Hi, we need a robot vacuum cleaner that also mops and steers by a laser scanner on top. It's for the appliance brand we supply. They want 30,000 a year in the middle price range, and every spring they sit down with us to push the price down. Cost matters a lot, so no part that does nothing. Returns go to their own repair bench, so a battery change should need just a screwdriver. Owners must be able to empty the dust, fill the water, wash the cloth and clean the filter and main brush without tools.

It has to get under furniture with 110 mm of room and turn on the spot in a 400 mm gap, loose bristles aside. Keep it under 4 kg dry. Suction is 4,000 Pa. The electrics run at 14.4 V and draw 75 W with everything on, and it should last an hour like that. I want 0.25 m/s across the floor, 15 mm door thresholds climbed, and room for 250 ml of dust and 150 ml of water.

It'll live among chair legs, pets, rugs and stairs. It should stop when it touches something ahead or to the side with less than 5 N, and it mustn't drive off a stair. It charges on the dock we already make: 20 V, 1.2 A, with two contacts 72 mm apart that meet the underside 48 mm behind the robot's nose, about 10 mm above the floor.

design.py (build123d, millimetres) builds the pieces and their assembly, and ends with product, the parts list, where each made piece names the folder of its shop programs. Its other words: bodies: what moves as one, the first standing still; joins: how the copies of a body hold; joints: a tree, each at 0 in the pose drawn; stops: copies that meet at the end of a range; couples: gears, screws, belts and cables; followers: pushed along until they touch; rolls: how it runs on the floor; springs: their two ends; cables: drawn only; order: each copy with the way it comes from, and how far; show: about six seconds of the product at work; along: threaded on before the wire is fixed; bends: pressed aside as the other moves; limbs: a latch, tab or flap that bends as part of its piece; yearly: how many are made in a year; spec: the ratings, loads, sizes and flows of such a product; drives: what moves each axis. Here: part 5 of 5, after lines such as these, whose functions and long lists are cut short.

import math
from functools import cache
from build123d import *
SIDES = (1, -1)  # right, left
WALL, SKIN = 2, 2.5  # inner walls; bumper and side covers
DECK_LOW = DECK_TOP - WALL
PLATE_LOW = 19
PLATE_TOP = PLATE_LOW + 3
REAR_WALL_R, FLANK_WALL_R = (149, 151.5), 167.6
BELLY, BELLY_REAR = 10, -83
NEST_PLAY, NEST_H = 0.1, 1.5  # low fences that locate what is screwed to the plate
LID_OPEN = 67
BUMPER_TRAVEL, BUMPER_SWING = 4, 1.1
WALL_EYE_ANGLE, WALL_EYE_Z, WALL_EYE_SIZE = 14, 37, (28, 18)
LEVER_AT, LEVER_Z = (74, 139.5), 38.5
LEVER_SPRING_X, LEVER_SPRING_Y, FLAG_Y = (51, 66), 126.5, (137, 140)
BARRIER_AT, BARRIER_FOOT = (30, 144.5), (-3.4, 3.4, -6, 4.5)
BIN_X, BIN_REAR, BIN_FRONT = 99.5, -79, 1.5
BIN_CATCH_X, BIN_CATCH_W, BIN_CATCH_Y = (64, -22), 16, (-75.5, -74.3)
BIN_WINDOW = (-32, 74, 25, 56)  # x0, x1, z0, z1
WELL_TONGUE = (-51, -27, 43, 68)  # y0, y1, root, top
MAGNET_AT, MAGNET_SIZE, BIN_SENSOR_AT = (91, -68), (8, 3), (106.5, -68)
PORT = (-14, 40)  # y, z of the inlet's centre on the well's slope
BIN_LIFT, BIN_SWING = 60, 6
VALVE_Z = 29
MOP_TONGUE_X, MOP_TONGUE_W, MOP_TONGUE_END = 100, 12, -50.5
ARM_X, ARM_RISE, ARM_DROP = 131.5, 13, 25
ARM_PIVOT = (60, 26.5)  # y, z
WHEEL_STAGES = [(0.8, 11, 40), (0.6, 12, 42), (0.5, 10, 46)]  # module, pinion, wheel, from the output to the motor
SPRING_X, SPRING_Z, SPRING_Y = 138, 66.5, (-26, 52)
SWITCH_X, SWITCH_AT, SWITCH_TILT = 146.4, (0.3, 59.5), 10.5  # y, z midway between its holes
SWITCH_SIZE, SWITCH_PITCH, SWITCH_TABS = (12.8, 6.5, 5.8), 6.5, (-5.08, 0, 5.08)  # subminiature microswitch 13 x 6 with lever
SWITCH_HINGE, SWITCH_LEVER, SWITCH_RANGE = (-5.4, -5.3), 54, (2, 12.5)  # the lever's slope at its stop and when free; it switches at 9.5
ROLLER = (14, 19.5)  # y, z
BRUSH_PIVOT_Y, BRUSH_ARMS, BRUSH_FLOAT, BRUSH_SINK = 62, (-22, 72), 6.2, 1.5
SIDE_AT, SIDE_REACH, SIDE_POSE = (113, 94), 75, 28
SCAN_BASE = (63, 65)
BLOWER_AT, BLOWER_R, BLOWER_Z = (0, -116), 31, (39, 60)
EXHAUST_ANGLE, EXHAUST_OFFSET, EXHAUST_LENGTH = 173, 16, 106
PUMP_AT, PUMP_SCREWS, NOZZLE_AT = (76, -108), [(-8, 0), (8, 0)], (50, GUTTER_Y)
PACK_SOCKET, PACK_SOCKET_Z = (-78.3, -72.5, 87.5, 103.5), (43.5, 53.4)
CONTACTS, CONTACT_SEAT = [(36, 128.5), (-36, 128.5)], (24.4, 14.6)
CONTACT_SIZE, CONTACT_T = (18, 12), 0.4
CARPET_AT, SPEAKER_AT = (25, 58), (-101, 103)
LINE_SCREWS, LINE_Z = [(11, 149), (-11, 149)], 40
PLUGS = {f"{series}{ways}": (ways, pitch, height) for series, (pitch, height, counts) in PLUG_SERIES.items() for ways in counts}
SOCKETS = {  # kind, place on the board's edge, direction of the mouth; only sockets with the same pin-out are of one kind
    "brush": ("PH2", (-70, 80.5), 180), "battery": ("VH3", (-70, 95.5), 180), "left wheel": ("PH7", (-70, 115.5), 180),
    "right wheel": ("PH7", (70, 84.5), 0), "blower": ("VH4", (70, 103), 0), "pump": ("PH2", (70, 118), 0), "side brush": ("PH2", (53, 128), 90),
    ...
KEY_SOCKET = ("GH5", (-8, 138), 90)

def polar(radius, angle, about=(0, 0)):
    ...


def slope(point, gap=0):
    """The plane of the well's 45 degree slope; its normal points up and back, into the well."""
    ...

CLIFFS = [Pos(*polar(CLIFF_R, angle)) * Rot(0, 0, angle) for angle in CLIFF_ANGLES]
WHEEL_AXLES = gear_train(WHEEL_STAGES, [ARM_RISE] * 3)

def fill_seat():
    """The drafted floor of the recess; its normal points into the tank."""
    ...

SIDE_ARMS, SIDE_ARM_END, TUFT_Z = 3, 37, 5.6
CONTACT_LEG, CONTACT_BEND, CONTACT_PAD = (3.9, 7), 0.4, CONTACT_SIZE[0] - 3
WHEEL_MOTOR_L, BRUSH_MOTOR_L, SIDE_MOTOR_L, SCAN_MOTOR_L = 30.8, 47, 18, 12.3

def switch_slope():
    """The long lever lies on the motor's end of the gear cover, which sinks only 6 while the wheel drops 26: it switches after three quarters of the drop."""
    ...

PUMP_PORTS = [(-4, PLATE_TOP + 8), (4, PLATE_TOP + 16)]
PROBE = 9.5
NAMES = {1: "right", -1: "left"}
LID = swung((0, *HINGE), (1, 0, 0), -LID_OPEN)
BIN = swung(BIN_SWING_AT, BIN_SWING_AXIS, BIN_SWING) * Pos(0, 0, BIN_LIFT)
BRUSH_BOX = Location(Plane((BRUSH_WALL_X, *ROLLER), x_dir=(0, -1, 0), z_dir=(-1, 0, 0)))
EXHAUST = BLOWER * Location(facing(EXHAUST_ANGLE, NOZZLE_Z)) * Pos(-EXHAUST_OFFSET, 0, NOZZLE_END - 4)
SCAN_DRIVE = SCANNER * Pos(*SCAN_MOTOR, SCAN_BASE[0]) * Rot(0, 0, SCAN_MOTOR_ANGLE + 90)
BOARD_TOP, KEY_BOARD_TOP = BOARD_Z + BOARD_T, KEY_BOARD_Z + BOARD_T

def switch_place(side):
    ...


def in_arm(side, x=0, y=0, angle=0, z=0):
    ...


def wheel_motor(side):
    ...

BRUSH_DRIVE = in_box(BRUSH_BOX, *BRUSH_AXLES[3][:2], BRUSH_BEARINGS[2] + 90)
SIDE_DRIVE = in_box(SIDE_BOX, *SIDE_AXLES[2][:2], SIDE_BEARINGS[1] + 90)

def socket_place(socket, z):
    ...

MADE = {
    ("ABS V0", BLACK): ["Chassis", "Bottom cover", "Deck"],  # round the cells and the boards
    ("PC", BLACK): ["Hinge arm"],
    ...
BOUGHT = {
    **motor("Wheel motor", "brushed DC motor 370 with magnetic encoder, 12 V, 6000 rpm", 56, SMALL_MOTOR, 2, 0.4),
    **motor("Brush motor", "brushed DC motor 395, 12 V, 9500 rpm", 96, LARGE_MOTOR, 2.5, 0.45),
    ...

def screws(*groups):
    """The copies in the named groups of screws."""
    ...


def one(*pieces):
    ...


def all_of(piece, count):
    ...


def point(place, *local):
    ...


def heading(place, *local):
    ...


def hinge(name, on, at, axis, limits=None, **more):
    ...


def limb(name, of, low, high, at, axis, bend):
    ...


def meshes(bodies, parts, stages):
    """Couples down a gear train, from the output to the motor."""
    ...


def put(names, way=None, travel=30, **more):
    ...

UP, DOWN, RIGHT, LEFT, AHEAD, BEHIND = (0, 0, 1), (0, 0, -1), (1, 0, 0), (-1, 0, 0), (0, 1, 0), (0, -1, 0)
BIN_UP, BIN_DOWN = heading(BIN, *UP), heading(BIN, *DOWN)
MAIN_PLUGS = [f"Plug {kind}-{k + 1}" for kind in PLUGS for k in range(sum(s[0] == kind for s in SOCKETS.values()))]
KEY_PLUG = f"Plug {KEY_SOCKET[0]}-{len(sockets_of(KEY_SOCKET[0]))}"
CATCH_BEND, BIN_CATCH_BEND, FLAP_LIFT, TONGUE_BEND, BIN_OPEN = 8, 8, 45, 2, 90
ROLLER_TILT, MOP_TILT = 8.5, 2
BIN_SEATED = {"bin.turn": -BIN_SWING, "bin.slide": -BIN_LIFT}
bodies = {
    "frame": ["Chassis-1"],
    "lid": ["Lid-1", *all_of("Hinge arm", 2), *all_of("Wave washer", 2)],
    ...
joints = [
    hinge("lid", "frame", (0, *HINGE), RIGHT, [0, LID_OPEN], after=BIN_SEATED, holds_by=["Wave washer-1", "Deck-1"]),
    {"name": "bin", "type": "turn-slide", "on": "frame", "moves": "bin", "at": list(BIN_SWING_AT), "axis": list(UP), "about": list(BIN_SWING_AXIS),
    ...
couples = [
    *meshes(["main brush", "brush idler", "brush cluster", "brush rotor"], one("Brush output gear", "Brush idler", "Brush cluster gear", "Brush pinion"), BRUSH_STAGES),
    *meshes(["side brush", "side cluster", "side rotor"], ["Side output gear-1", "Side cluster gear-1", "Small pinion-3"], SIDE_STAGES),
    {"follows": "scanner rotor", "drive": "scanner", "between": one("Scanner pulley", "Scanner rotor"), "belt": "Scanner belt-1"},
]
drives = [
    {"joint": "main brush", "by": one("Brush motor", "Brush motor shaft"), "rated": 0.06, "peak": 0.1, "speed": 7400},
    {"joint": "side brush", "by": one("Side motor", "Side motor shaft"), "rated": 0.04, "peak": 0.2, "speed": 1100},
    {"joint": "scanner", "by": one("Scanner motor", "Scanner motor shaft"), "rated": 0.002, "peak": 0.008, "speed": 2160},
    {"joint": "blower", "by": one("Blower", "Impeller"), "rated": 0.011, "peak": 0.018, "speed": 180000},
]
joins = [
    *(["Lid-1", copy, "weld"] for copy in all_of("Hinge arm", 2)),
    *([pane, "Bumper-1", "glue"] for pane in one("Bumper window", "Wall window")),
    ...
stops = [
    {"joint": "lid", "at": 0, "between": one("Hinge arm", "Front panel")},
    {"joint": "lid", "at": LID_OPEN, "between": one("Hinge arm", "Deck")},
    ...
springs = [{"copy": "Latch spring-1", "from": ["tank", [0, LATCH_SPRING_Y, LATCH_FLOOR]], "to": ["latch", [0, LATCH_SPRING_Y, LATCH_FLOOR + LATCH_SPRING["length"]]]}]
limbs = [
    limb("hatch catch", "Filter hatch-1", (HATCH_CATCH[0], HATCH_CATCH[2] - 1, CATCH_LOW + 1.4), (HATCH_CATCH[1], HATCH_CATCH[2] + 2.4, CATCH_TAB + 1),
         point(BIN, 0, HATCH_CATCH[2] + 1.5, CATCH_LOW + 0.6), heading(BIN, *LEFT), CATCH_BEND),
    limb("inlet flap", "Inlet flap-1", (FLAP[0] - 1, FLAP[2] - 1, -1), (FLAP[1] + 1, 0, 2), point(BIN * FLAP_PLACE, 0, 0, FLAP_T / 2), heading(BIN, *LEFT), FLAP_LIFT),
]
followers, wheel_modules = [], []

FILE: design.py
for n, side in enumerate(SIDES, 1):
    name, out, inward = NAMES[side], (side, 0, 0), (-side, 0, 0)
    hood, case, cover = (f"{name.capitalize()} wheel {part}-1" for part in ("hood", "case", "cover"))
    own = lambda *pieces: [f"{piece}-{n}" for piece in pieces]
    pins, switch_pins = [f"Pin 2x18-{2 * n - k}" for k in (1, 0)], [f"Pin 2x12-{2 * n + k}" for k in (2, 3)]
    train = [f"{name} {part}" for part in ("wheel", "second gear", "first gear", "rotor")]
    gears = own("Wheel output gear", "Wheel second gear", "Wheel first gear", "Small pinion")
    bodies |= {
        f"{name} lever": own("Bumper lever"),
        f"{name} switch": own("Drop switch lever"),
        f"{name} arm": [case, cover, *pins, *own("Wheel motor", "Output bearing outer"), *screws(f"{name} case", f"{name} motor")],
        train[0]: own("Wheel output gear", "Wheel hub", "Tyre", "Output bearing inner") + screws(f"{name} hub"),
        train[1]: [gears[1]], train[2]: [gears[2]], train[3]: own("Wheel motor shaft", "Small pinion"),
    }
    joints += [
        hinge(f"{name} lever", "frame", (side * LEVER_AT[0], LEVER_AT[1], LEVER_Z), (0, 0, -side), [0, 5]),
        hinge(f"{name} arm", "frame", (side * ARM_X, *ARM_PIVOT), RIGHT, [0, ARM_DROP], lifted=True),
        hinge(f"{name} switch", "frame", point(switch_place(side), *SWITCH_HINGE, 0), LEFT, [round(switch_slope() - angle, 1) for angle in SWITCH_RANGE[::-1]]),
        *(hinge(body, f"{name} arm", point(in_arm(side, *axle[:2], z=6)), RIGHT) for body, axle in zip(train, WHEEL_AXLES)),
    ]
    couples += meshes(train, gears, WHEEL_STAGES)
    drives.append({"joint": train[0], "by": own("Wheel motor", "Wheel motor shaft"), "rated": 0.22, "peak": 0.71, "speed": 520})
    followers += [{"joint": f"{name} lever", "between": [*own("Bumper lever"), "Bumper-1"], "toward": -1}, {"joint": f"{name} switch", "between": [*own("Drop switch lever"), cover], "toward": 1}]
    followers.append({"joint": f"{name} tongue", "between": one("Deck", "Bin top"), "toward": -1})
    limbs += [
        limb(f"{name} bin catch", f"Bin catch-{n}", (BIN_REAR, BIN_WINDOW[3] - 6, -BIN_CATCH_W), (BIN_CATCH_Y[1] + 0.5, DECK_LOW - 2.4, BIN_CATCH_W),
             point(BIN, BIN_CATCH_X[n - 1], sum(BIN_CATCH_Y) / 2, DECK_LOW - 2.4), heading(BIN, *RIGHT), BIN_CATCH_BEND),
        limb(f"{name} tongue", "Deck-1", (side * BIN_X, WELL_TONGUE[0] - 0.5, WELL_TONGUE[2]), (side * (BIN_X + 5), WELL_TONGUE[1] + 0.5, WELL_TONGUE[3] + 0.5),
             (side * (BIN_X + 1.8), WELL_TONGUE[0], WELL_TONGUE[2]), (0, side, 0), TONGUE_BEND),
    ]
    stops += [{"joint": f"{name} arm", "at": 0, "between": [case, hood]}, {"joint": f"{name} arm", "at": ARM_DROP, "between": [case, "Chassis-1"]}]
    stops.append({"joint": f"{name} lever", "at": 0, "between": [*own("Bumper lever"), "Chassis-1"]})
    springs += [
        {"copy": f"Wheel spring-{n}", "from": ["frame", [side * SPRING_X, SPRING_Y[0], SPRING_Z]], "to": [f"{name} arm", [side * SPRING_X, SPRING_Y[1], SPRING_Z]]},
        {"copy": f"Bumper spring-{n}", **{end: [body, [side * x, LEVER_SPRING_Y, LEVER_Z]] for end, body, x in zip(("from", "to"), ("frame", f"{name} lever"), LEVER_SPRING_X)}},
    ]
    joins += [[a, b, "press"] for a, b in [*((pin, case) for pin in pins + own("Output bearing outer")), own("Output bearing inner", "Wheel output gear"), own("Tyre", "Wheel hub"), (*own("Arm pin"), hood)]]
    joins += [[a, b, "glue"] for a, b in [own("Small pinion", "Wheel motor shaft"), *((pin, hood) for pin in switch_pins)]]
    wheel_modules += [
        {"group": f"{name} motor", "steps": [put(own("Wheel motor", "Wheel motor shaft")), put(gears[3], out, 10)]},
        {"group": f"{name} wheel", "steps": [put(own("Wheel hub")), put(own("Tyre"), inward)]},
        {"group": f"{name} arm", "steps": [
            put(case), put(own("Output bearing inner", "Output bearing outer"), out), put(pins, out), put(f"@{name} motor", inward), put(screws(f"{name} motor"), out),
            put(gears[2], out), put(gears[1], out), put(gears[0], out), put(cover, out), put(screws(f"{name} case"), out), put(f"@{name} wheel", inward), put(screws(f"{name} hub"), inward)]},
        {"group": f"{name} module", "steps": [
            put(hood), put(own("Drop switch", "Drop switch lever"), DOWN, 60), put(switch_pins, out), put(f"@{name} arm", path=[[0, -4, -4], [0, -4.2, -3], [0, 0, -70]]),
            put(own("Arm pin"), out, 60), put(own("Wheel spring"), UP)]},
        put(f"@{name} module", UP, 80),
    ]

order = [
    put("Chassis-1"),
    {"group": "caster", "steps": [put("Caster fork-1"), put("Caster stem-1", UP), put("Caster wheel-1", DOWN), put("Caster axle-1", RIGHT)]},
    put("@caster", DOWN, 50), put("E-clip-1", LEFT, 10),
    *wheel_modules, put(screws("hoods"), DOWN),
    {"group": "side motor", "steps": [put(one("Side motor", "Side motor shaft")), put("Small pinion-3", DOWN, 10)]},
    {"group": "side drive", "steps": [put("Side gear case-1"), put("Pin 2x12-3", DOWN), put("@side motor", UP), put(screws("side motor"), DOWN), put("Side cluster gear-1", DOWN), put("Side output gear-1", DOWN),
                                      put("Side gear cover-1", DOWN), put(screws("side cover"), DOWN)]},
    put("@side drive", UP, 70), put(screws("side drive"), DOWN),
    put(all_of("Bumper lever", 2), UP, 50), put(all_of("Washer", 2), UP, 50), put(screws("levers"), UP, 50), put(all_of("Bumper spring", 2), UP, 50),
    put(all_of("Light barrier", 2), path=[[0, 0, NEST_H + 0.1], [0, 6, 0], [0, 0, 60]]), put(one("Wall sensor", "Bin sensor"), UP, 60), put(screws("sensors"), DOWN),
    put(all_of("Cliff sensor", 4) + all_of("Charging contact", 2), DOWN),
    put(one("Line sensor", "Speaker", "Carpet sensor", "Pump", "Drip nozzle"), UP, 60), put(screws("line sensor"), UP, 40), put(screws("pump"), DOWN),
    put("Water elbow-1", path=[[0, PROBE + 4, 0], [0, 0, 60]]), put("Battery socket-1", DOWN, 50),
    {"group": "fan duct", "steps": [put("Fan duct-1"), put("Duct gasket-1", AHEAD), put("Blower gasket-1", UP)]},
    put("@fan duct", UP, 60), put(screws("fan duct"), DOWN),
    {"group": "blower", "steps": [put(one("Blower", "Impeller")), put("Exhaust duct-1", heading(EXHAUST, *UP)), put("Exhaust foam-1", heading(EXHAUST, *UP))]},
    put("@blower", UP, 60), put(screws("blower"), UP),
    {"group": "main board", "steps": [put("Main board-1"), put(MAIN_PLUGS, UP)]},
    put("@main board", UP), put(screws("board"), UP),
    {"group": "scanner", "steps": [
        put("Scanner base-1"), put("Coupling coil-1", DOWN), put(one("Scanner motor", "Scanner motor shaft"), DOWN), put(screws("scanner motor"), UP), put("Scanner pulley-1", UP),
        put(one("Scanner bearing inner", "Scanner bearing outer"), UP), put("Scanner rotor-1", UP), put("Scanner belt-1", in_place="wound"), put("Optical module-1", UP), put(screws("optics"), UP),
        put("Scanner cap-1", UP), put(screws("scanner cap"), UP)]},
    {"group": "key board", "steps": [put("Key board-1"), put([KEY_PLUG, *all_of("Key switch", 2)], UP)]},
    *({"group": f"hinge {n}", "steps": [put(f"Hinge arm-{n}"), put(f"Hinge pin-{n}", RIGHT), put(f"Wave washer-{n}", RIGHT)]} for n in (1, 2)),
    {"group": "bumper", "steps": [put("Bumper-1"), put("Bumper window-1", BEHIND), put("Wall window-1", LEFT)]},
    {"group": "panel", "steps": [put("Front panel-1"), put("Keypad-1", DOWN)]},
    {"group": "top", "steps": [
        put("Deck-1"), put("Inlet bellows-1", heading(Location(slope(PORT)), *UP), 20), put("Outlet gasket-1", path=[[0, 5, 0], [0, 0, 70]]),
        put("@key board", DOWN), put(screws("key board"), DOWN), put("@bumper", UP, 80), put("@hinge 1", UP), put("@hinge 2", UP),
        put("@panel", path=[[0, 0, 3.6], [0, 3, 2], [0, 10, 6], [0, 30, 5]]), put(screws("panel"), DOWN), put("Lid-1", path=[heading(LID, 0, 0, 0.6), heading(LID, 0, -60, 0)]),
        put("Turret cover-1", UP), put(screws("turret"), DOWN), put("@scanner", DOWN, 60), put(screws("scanner"), DOWN)]},
    {"group": "tank", "steps": [
        put("Tank shell-1"), put("Tank floor-1", DOWN), put("Fill plug-1", heading(Location(fill_seat()), *DOWN), 20), put("Tank valve-1", AHEAD), put("Vent membrane-1", UP), put("Latch spring-1", UP), put("Tank latch-1", UP), put("Latch keeper-1", UP)]},
    put("@tank", BEHIND, 110),
    put("@top", UP, 90), put(screws("shell"), DOWN, 60), put(one("Right side cover", "Left side cover"), UP, 70), put(screws("side covers"), DOWN, 60),
    put("Bumper strip-1", DOWN), put(screws("strip"), DOWN), put("Battery-1", DOWN, 60),
    {"group": "brush motor", "steps": [put(one("Brush motor", "Brush motor shaft")), put("Brush pinion-1", LEFT, 10)]},
    {"group": "brush drive", "steps": [
        put("Brush gear case-1"), put(["Output bearing inner-3", "Output bearing outer-3"], LEFT), put(["Pin 2x12-1", "Pin 2x12-2"], LEFT), put("@brush motor", RIGHT), put(screws("brush motor"), LEFT),
        put("Brush cluster gear-1", LEFT), put("Brush idler-1", LEFT), put("Brush output gear-1", LEFT), put("Brush gear cover-1", LEFT), put(screws("brush cover"), LEFT)]},
    {"group": "roller", "steps": [
        put("Roller core-1"), put(all_of("Roller vane", 2) + all_of("Bristle strip", 2), RIGHT, 170), put("Roller cap-1", LEFT), put("Roller cap-2", RIGHT), put("Roller pin-1", RIGHT),
        put(one("Idle bearing inner", "Idle bearing outer"), RIGHT)]},
    {"group": "brush deck", "steps": [put("Brush housing-1"), put("@brush drive", LEFT, 50), put(screws("brush drive"), RIGHT, 12)]},
    put("@brush deck", DOWN, 70),
    put("Bottom cover-1", DOWN), put(screws("belly"), DOWN),
    {"group": "guard", "steps": [put("Brush guard-1"), put("Guard lip-1", UP)]},
    put("@roller", turn={"at": point(BRUSH_BOX, 0, 0, 3), "axis": list(AHEAD), "angle": ROLLER_TILT}, path=[[6, 0, -0.9], [0, 0, -50]]), put("@guard", DOWN),
    {"group": "side brush", "steps": [put("Side brush hub-1"), *(put(f"Side tuft-{k + 1}", (*polar(1, SIDE_POSE + 360 * k / SIDE_ARMS), 0), 10) for k in range(SIDE_ARMS))]},
    put("@side brush", DOWN), put(screws("side brush"), DOWN),
    {"group": "cloth", "steps": [put("Mop cloth-1"), put("Mop hem-1", in_place="threaded"), put([*all_of("Hook tape", 2), "Hook strip-1"], UP)]},
    {"group": "mop", "steps": [put("Mop plate-1"), put("@cloth", DOWN)]},
    put("@mop", turn={"at": [0, MOP_TONGUE_END, PLATE_LOW - 0.1], "axis": list(RIGHT), "angle": MOP_TILT}, path=[[0, -7.4, 0], [0, 0, -40]]),
    {"group": "filter", "steps": [put("Filter frame-1"), put("Filter media-1", BIN_DOWN), put("Filter gasket-1", BIN_DOWN)]},
    {"group": "hatch", "steps": [put("Filter hatch-1"), put("Hatch gasket-1", BIN_DOWN)]},
    {"group": "mesh", "steps": [put("Mesh frame-1"), put("Mesh-1", BIN_UP)]},

    {"group": "bin top", "steps": [
        put("Bin top-1"), put(all_of("Bin grip", 2), BIN_UP), put(all_of("Bin catch", 2), BIN_DOWN), put("@mesh", BIN_UP), put("@filter", BIN_UP), put("@hatch", BIN_UP),
        put("Hatch pin-1", heading(BIN, *RIGHT), 60), put("Hatch pin-2", heading(BIN, *LEFT), 60)]},
    {"group": "bin", "steps": [
        put("Bin body-1"), put(one("Bin magnet", "Partition gasket"), BIN_UP, 50), put("Inlet flap-1", path=[heading(BIN, 0, -5, 0), heading(BIN, 0, 0, 50)]), put("Bin gasket-1", BIN_UP),
        put("@bin top", BIN_UP), put("Bin pin-1", heading(BIN, *RIGHT), 60), put("Bin pin-2", heading(BIN, *LEFT), 60)]},
    put("@bin", BEHIND, 60),
]


def plug_end(socket, offset=0, z=BOARD_TOP):
    place = socket_place(socket, z)
    return point(place, 2, offset, PLUGS[socket[0]][2] / 2), heading(place, *RIGHT)


def pin_offset(kind, number):
    """Where that way lies along a plug; a plug is the same on either side of the robot."""
    ways, pitch, _ = PLUGS[kind]
    return (number - (ways + 1) / 2) * pitch


def motor_tab(place, d, length, way):
    return point(place, way * d / 3, 0, -length - 3), heading(place, *UP)


def cable(d, colour, start, way, end, to="frame"):
    """The ends are a place and a direction; a place on the way may have one too."""
    places = [Vector(p[0] if len(p) == 2 else p) for p in (start, *way, end)]
    runs = [(b - a).normalized() for a, b in zip(places, places[1:])]
    directions = [start[1], *(p[1] if len(p) == 2 else [round(v, 3) for v in (a + b).normalized()] for p, a, b in zip(way, runs, runs[1:])), end[1]]
    owners = ["frame"] * (len(places) - 1) + [to]
    return {"d": d, "finish": f"{colour} rubber", "through": [[body, list(p), list(u)] for body, p, u in zip(owners, places, directions)]}


def lead(socket, offset, d, colour, way, end, to="frame"):
    return cable(d, colour, plug_end(SOCKETS[socket], offset), way, end, to)


def flipped(side, *points):
    return [(side * x, y, z) for x, y, z in points]


def cliff_top(k):
    return point(CLIFFS[k], 0, 0, PLATE_TOP + 4), DOWN


def encoder_socket(side, along):
    return point(wheel_motor(side), side * along, -10, -WHEEL_MOTOR_L - 3.9), heading(wheel_motor(side), *AHEAD)


def raised(points, by):
    return [(x, y, z + by) for x, y, z in points]


def contact_leg(side):
    x, y = CONTACTS[0]
    return (side * (x - (CONTACT_SIZE[0] - CONTACT_T) / 2), y, BELLY - CONTACT_T + CONTACT_LEG[1]), DOWN


BLOWER_WAY = [(104, 100, 64), (136.6, 76.6, 64.9), (149.6, 50, 64.8), (152, 15, 64.8), (151.8, -20, 65), (142, -58, 63), (120, -82, 63), (92, -100, 64), (50, -113, 65.6)]
PUMP_WAY = [(104, 106, 59), (128, 80, 60.5), (138, 70, 64.6), (147.2, 52, 65.4), (149.6, 15, 65.6), (149.2, -20, 65.6), (139, -57, 62), (117, -78, 61), (96, -92, 62), (82, -100, 63)]
BIN_WAY = [(50, 66, 59), (66, 63, 59), (84, 54, 58), (90, 30, 55), (94, 12, 47), (102, 0, 41), (104.3, -14, 38), (104.6, -46, 37), (106, -61, 43)]


# Rails: PACK, 14.4 V from the pack through an 8 A fuse; VBAT behind the power switch, 5.2 A with all at work; +5V, 2 A, from a step-down converter,
# and +5VS, switched, for the mapping computer and the sensors; +3V3, 0.3 A, from a regulator. Pack and blower have VH plugs, 10 A a way, and leads of 0.75 mm2.
# The first key or the dock turns the power switch on. The controller holds it, and lets go on a long press or a flat pack.
# The dock gives 20 V, 1.2 A. A charger that lives on it brings the pack to 16.8 V by itself, even from flat, and watches the thermistor; plugs "dock" and "battery".
# There is no stop button: the controller halts the drives on either key, a cliff, a dropped wheel, a missing bin or a stall.
# Wheel motors: an H-bridge each, limited to 1 A; encoder and drop switch go to inputs; plugs "right wheel" and "left wheel".
# Their ways: 1 and 2 motor, 3 to 6 encoder, 7 the drop switch's break contact; its common tab, next to the lever's hinge, shares ground on way 4.
# Main brush, 1.2 A, cut at 2 A, and side brush, 0.2 A, cut at 0.45 A: low-side switches on VBAT, each with its shunt; plugs "brush" and "side brush".
# Blower: VBAT, 3.1 A, with its own driver, PWM in and tacho out; plug "blower". Pump: low-side switch on VBAT; plug "pump".
# Scanner motor: low-side switch on +5VS; the range module takes +5VS and sends serial data through its coil to the mapping computer; plug "scanner".
# Cliff sensors, light barriers, wall sensor and bin sensor: +3V3 and an input each; plugs "right sensors", "left sensors" and "bin".
# Line sensor and carpet sensor: +5VS and two signals; plugs "line" and "carpet". Keys: two inputs. Speaker: a class D amplifier on +5VS.
# The leads of scanner, keys and main brush lie in loops: they are plugged while the top is held 90 above the chassis, or the brush deck below it.
# The cores of each sensor, encoder and signal lead are drawn as one cable
cables = [
    *(lead("battery", k * PLUGS["VH3"][1], d, colour, [((-77.2, y, 56.6), DOWN)], ((-77.2, y, PACK_SOCKET_Z[1]), DOWN))
      for k, d, colour in ((-1, 1.6, "red"), (0, 1, "white"), (1, 1.6, "black")) for y in [SOCKETS["battery"][1][1] - k * PLUGS["VH3"][1]]),
    lead("brush", 1, 1.2, "black", [(-77.5, 74, 61), (-72, 68.5, 63), (-33, 71.5, 56), (-4, 70, 47), (2, 64.5, 44), (-6, 59, 42)], motor_tab(BRUSH_DRIVE, 27.7, BRUSH_MOTOR_L, 1), "brush deck"),
    lead("brush", -1, 1.2, "red", [(-79.5, 74, 62), (-72, 66.5, 65), (-40, 66, 64), (-16, 63, 58.5), (-2, 55, 56), (-1, 47, 54), (-12, 46, 54)], motor_tab(BRUSH_DRIVE, 27.7, BRUSH_MOTOR_L, -1), "brush deck"),
    *(lead(f"{NAMES[side]} wheel", pin_offset("PH7", pin), d, colour, [(x, y, z + 1.8 * k) for x, y, z in way], encoder_socket(side, 3 * k), f"{NAMES[side]} arm")
      for side, way in ((1, [(85, 84, 57), (97, 82, 48)]), (-1, [(-92, 112, 57), (-104, 92, 54)])) for pin, k, d, colour in ((1, -1, 1.2, "red"), (2, 0, 1.2, "black"), (3, 1, 1.8, "grey"))),
    *(lead(f"{NAMES[side]} wheel", pin_offset("PH7", pin), 1, "white", [(x, y, 63 + inward / 2), *flipped(side, (134, 72, 65.3 + inward / 2), (144.6, 52, 65.6 + inward / 2), (SWITCH_X - inward, last, 67.4))],
           (point(switch_place(side), tab, 5, 0), flipped(side, arrival)[0]))
      for side, x, y in ((1, 104, 88), (-1, -102, 106)) for pin, inward, last, tab, arrival in ((7, 0, 18, SWITCH_TABS[2], (0, -0.8, -0.6)), (4, 2.4, 2, SWITCH_TABS[0], (0.48, -0.6, -0.64)))),
    *(lead("blower", offset, 1.6, colour, raised(BLOWER_WAY, 1.65 * k - 0.9), ((13, BLOWER_AT[1] - 3 + 3 * k, 65.6), LEFT)) for k, (offset, colour) in enumerate(((-5.9, "red"), (-2, "black")))),
    lead("blower", 4, 1.4, "yellow", raised(PUMP_WAY[:-1], 2.5) + [(50, -109, 66)], ((13, BLOWER_AT[1] + 3, 65.6), LEFT)),
    *(lead("pump", offset, 1, colour, raised(PUMP_WAY, 1.2 * k), ((PUMP_AT[0] - 4 * k, PUMP_AT[1], PLATE_TOP + 36), DOWN)) for k, (offset, colour) in enumerate(((-1, "red"), (1, "blue")))),
    lead("side brush", -1, 1.1, "red", [(59, 135, 61), (70, 133, 62), (80, 126, 63)], motor_tab(SIDE_DRIVE, 24.4, SIDE_MOTOR_L, 1)),
    lead("side brush", 1, 1.1, "black", [(59, 137, 61), (72, 136, 62), (86, 130, 63)], motor_tab(SIDE_DRIVE, 24.4, SIDE_MOTOR_L, -1)),
    lead("speaker", 0.6, 1, "red", [(-63, 135, 59), (-86, 121, 48)], ((SPEAKER_AT[0] + 5, SPEAKER_AT[1] + 7, PLATE_TOP + 3.6), DOWN)),
    lead("speaker", -0.6, 1, "black", [(-63, 137, 59), (-88, 123, 48)], ((SPEAKER_AT[0], SPEAKER_AT[1] + 9, PLATE_TOP + 3.6), DOWN)),
    *(lead(f"{NAMES[side]} sensors", 2.5 * side, 1.3, "grey", flipped(side, (35, 137, 56), (41, 145, 48), (42, 146, 38)), cliff_top(k)) for side, k in ((1, 1), (-1, 2))),
    *(lead(f"{NAMES[side]} sensors", 0, 1.3, "orange", flipped(side, (33, 140, 58)), ((side * BARRIER_AT[0], BARRIER_AT[1], LEVER_Z + 5.5), DOWN)) for side in SIDES),
    *(lead(f"{NAMES[side]} sensors", -2 * side, 1.3, "grey", flipped(side, (46, 140, 58), (78, 137, 57), (112, 108, 52), (127, 81, 42)), cliff_top(k)) for side, k in ((1, 0), (-1, 3))),
    lead("right sensors", -3.6, 1.3, "green", [(47, 142, 59), (80, 137, 59), (116, 108, 61), (141, 78, 64.6), (153, 57, 65), (158, 44, 58)], ((*polar(163.8, WALL_EYE_ANGLE), WALL_EYE_Z + 10), DOWN)),
    lead("bin", 0, 1.3, "violet", BIN_WAY, ((*BIN_SENSOR_AT, PLATE_TOP + 14), DOWN)),
    lead("carpet", 0, 1.4, "grey", [(30.5, 65, 55), (26, 59, 40)], ((*CARPET_AT, BELLY + WALL + 12), DOWN)),
    lead("scanner", -2, 1.2, "yellow", [(16, 66, 54), (13, 69, 38), (-14, 70, 35), (-22, 61, 35), (-14, 53, 35), (8, 53, 37), (13, 57, 48), (7, 62, 55)], ((4, 62.5, SCAN_BASE[0] - 1.2), UP)),
    lead("scanner", 2, 1, "red", [(22, 66, 54), (26, 69, 39), (60, 70, 36), (70, 60, 36), (64, 52, 36), (54, 56, 37)], motor_tab(SCAN_DRIVE, 24.4, SCAN_MOTOR_L, 1)),
    lead("scanner", 3.4, 1, "black", [(24, 66, 55), (28, 71, 41), (60, 72, 38), (71, 58, 39), (62, 48, 39), (48, 49, 38)], motor_tab(SCAN_DRIVE, 24.4, SCAN_MOTOR_L, -1)),
    lead("dock", 2, 1.2, "black", [(-12, 135, 54), (-25, 130, 36)], contact_leg(-1)),
    lead("dock", -2, 1.2, "red", [(-3, 135, 55), (16, 133, 47), (26.5, 129.5, 33)], contact_leg(1)),
    lead("line", 0, 1.8, "grey", [(-17, 139, 56), (-8, 144, 50)], ((-4, LINE_SCREWS[0][1] + 3.6, LINE_Z + 9), AHEAD)),
    lead("keys", 0, 1.8, "grey", [(13, 137, 57), (40, 135, 50), (58, 139, 49), (57, 148, 51), (38, 152, 57), (4, 152, 64)], (plug_end(KEY_SOCKET, z=KEY_BOARD_TOP)[0], BEHIND)),
    # water: from the tank's valve to the pump, and on to the drip nozzle
    cable(3, "white", ((8, 6.7 - REAR_WALL_R[1], VALVE_Z), RIGHT), [(28, -139.5, VALVE_Z), (43.5, -123.5, VALVE_Z)], ((PUMP_AT[0] - 16, PUMP_AT[1] + PUMP_PORTS[0][0], PUMP_PORTS[0][1]), RIGHT)),
    cable(3, "white", ((PUMP_AT[0] - 16, PUMP_AT[1] + PUMP_PORTS[1][0], PUMP_PORTS[1][1]), LEFT), [], ((*NOZZLE_AT, PLATE_TOP + 6), DOWN)),
]

pieces = {name: {"folder": name.lower().replace(" ", "_"), "material": material, "finish": finish} for (material, finish), names in MADE.items() for name in names} | BOUGHT
pieces["Inlet bellows"]["flexible"] = True

product = {
    "name": "Robot vacuum cleaner with mop and laser scanner",
    "yearly": 30000,
    "pieces": pieces,
    "bodies": bodies,
    "joints": joints,
    "joins": joins,
    "stops": stops,
    "couples": couples,
    "followers": followers,
    "springs": springs,
    "limbs": limbs,
    "bends": [one("Inlet bellows", "Brush housing"), one("Inlet bellows", "Bin body"), one("Outlet gasket", "Bin body"), one("Hatch gasket", "Bin top"), one("Bin gasket", "Bin top"), one("Partition gasket", "Bin top"),
              *([tuft, "Tyre-1"] for tuft in all_of("Side tuft", SIDE_ARMS))],  # a wheel that drops pushes the bristles aside
    "drives": drives,
    "rolls": {"along": list(AHEAD), "wheels": [["right wheel", "Tyre-1"], ["left wheel", "Tyre-2"], ["caster wheel", "Caster wheel-1"]]},
    "cables": cables,
    "order": order,
    "show": [
        {"move": {"bin.turn": -BIN_SWING}, "seconds": 0.8},
        {"move": {"bin.slide": -BIN_LIFT}, "seconds": 0.6},
        {"move": {"lid": LID_OPEN}, "seconds": 0.8},
        {"move": {"roll": 300, "main brush": -1440, "side brush": 720, "scanner": 1080, "blower": 2160}, "seconds": 3, "steady": True},
        {"move": {"bumper.slide": BUMPER_TRAVEL, "brush deck": BRUSH_FLOAT, "side brush": 840, "scanner": 1260}, "seconds": 0.4},
        {"move": {"bumper.slide": 0, "brush deck": 0, "roll": 240, "side brush": 1080, "scanner": 1440}, "seconds": 0.7},
    ],
    "spec": {"grams": 3500, "volts": 14.4, "watts": 75,
             "flows": [{"of": "air", "bar": 0.04, "in": [0, ROLLER[0] - 21, 22], "out": point(EXHAUST, 0, 0, EXHAUST_LENGTH - 12), "open": {**BIN_SEATED, "inlet flap": FLAP_LIFT}}]},
}
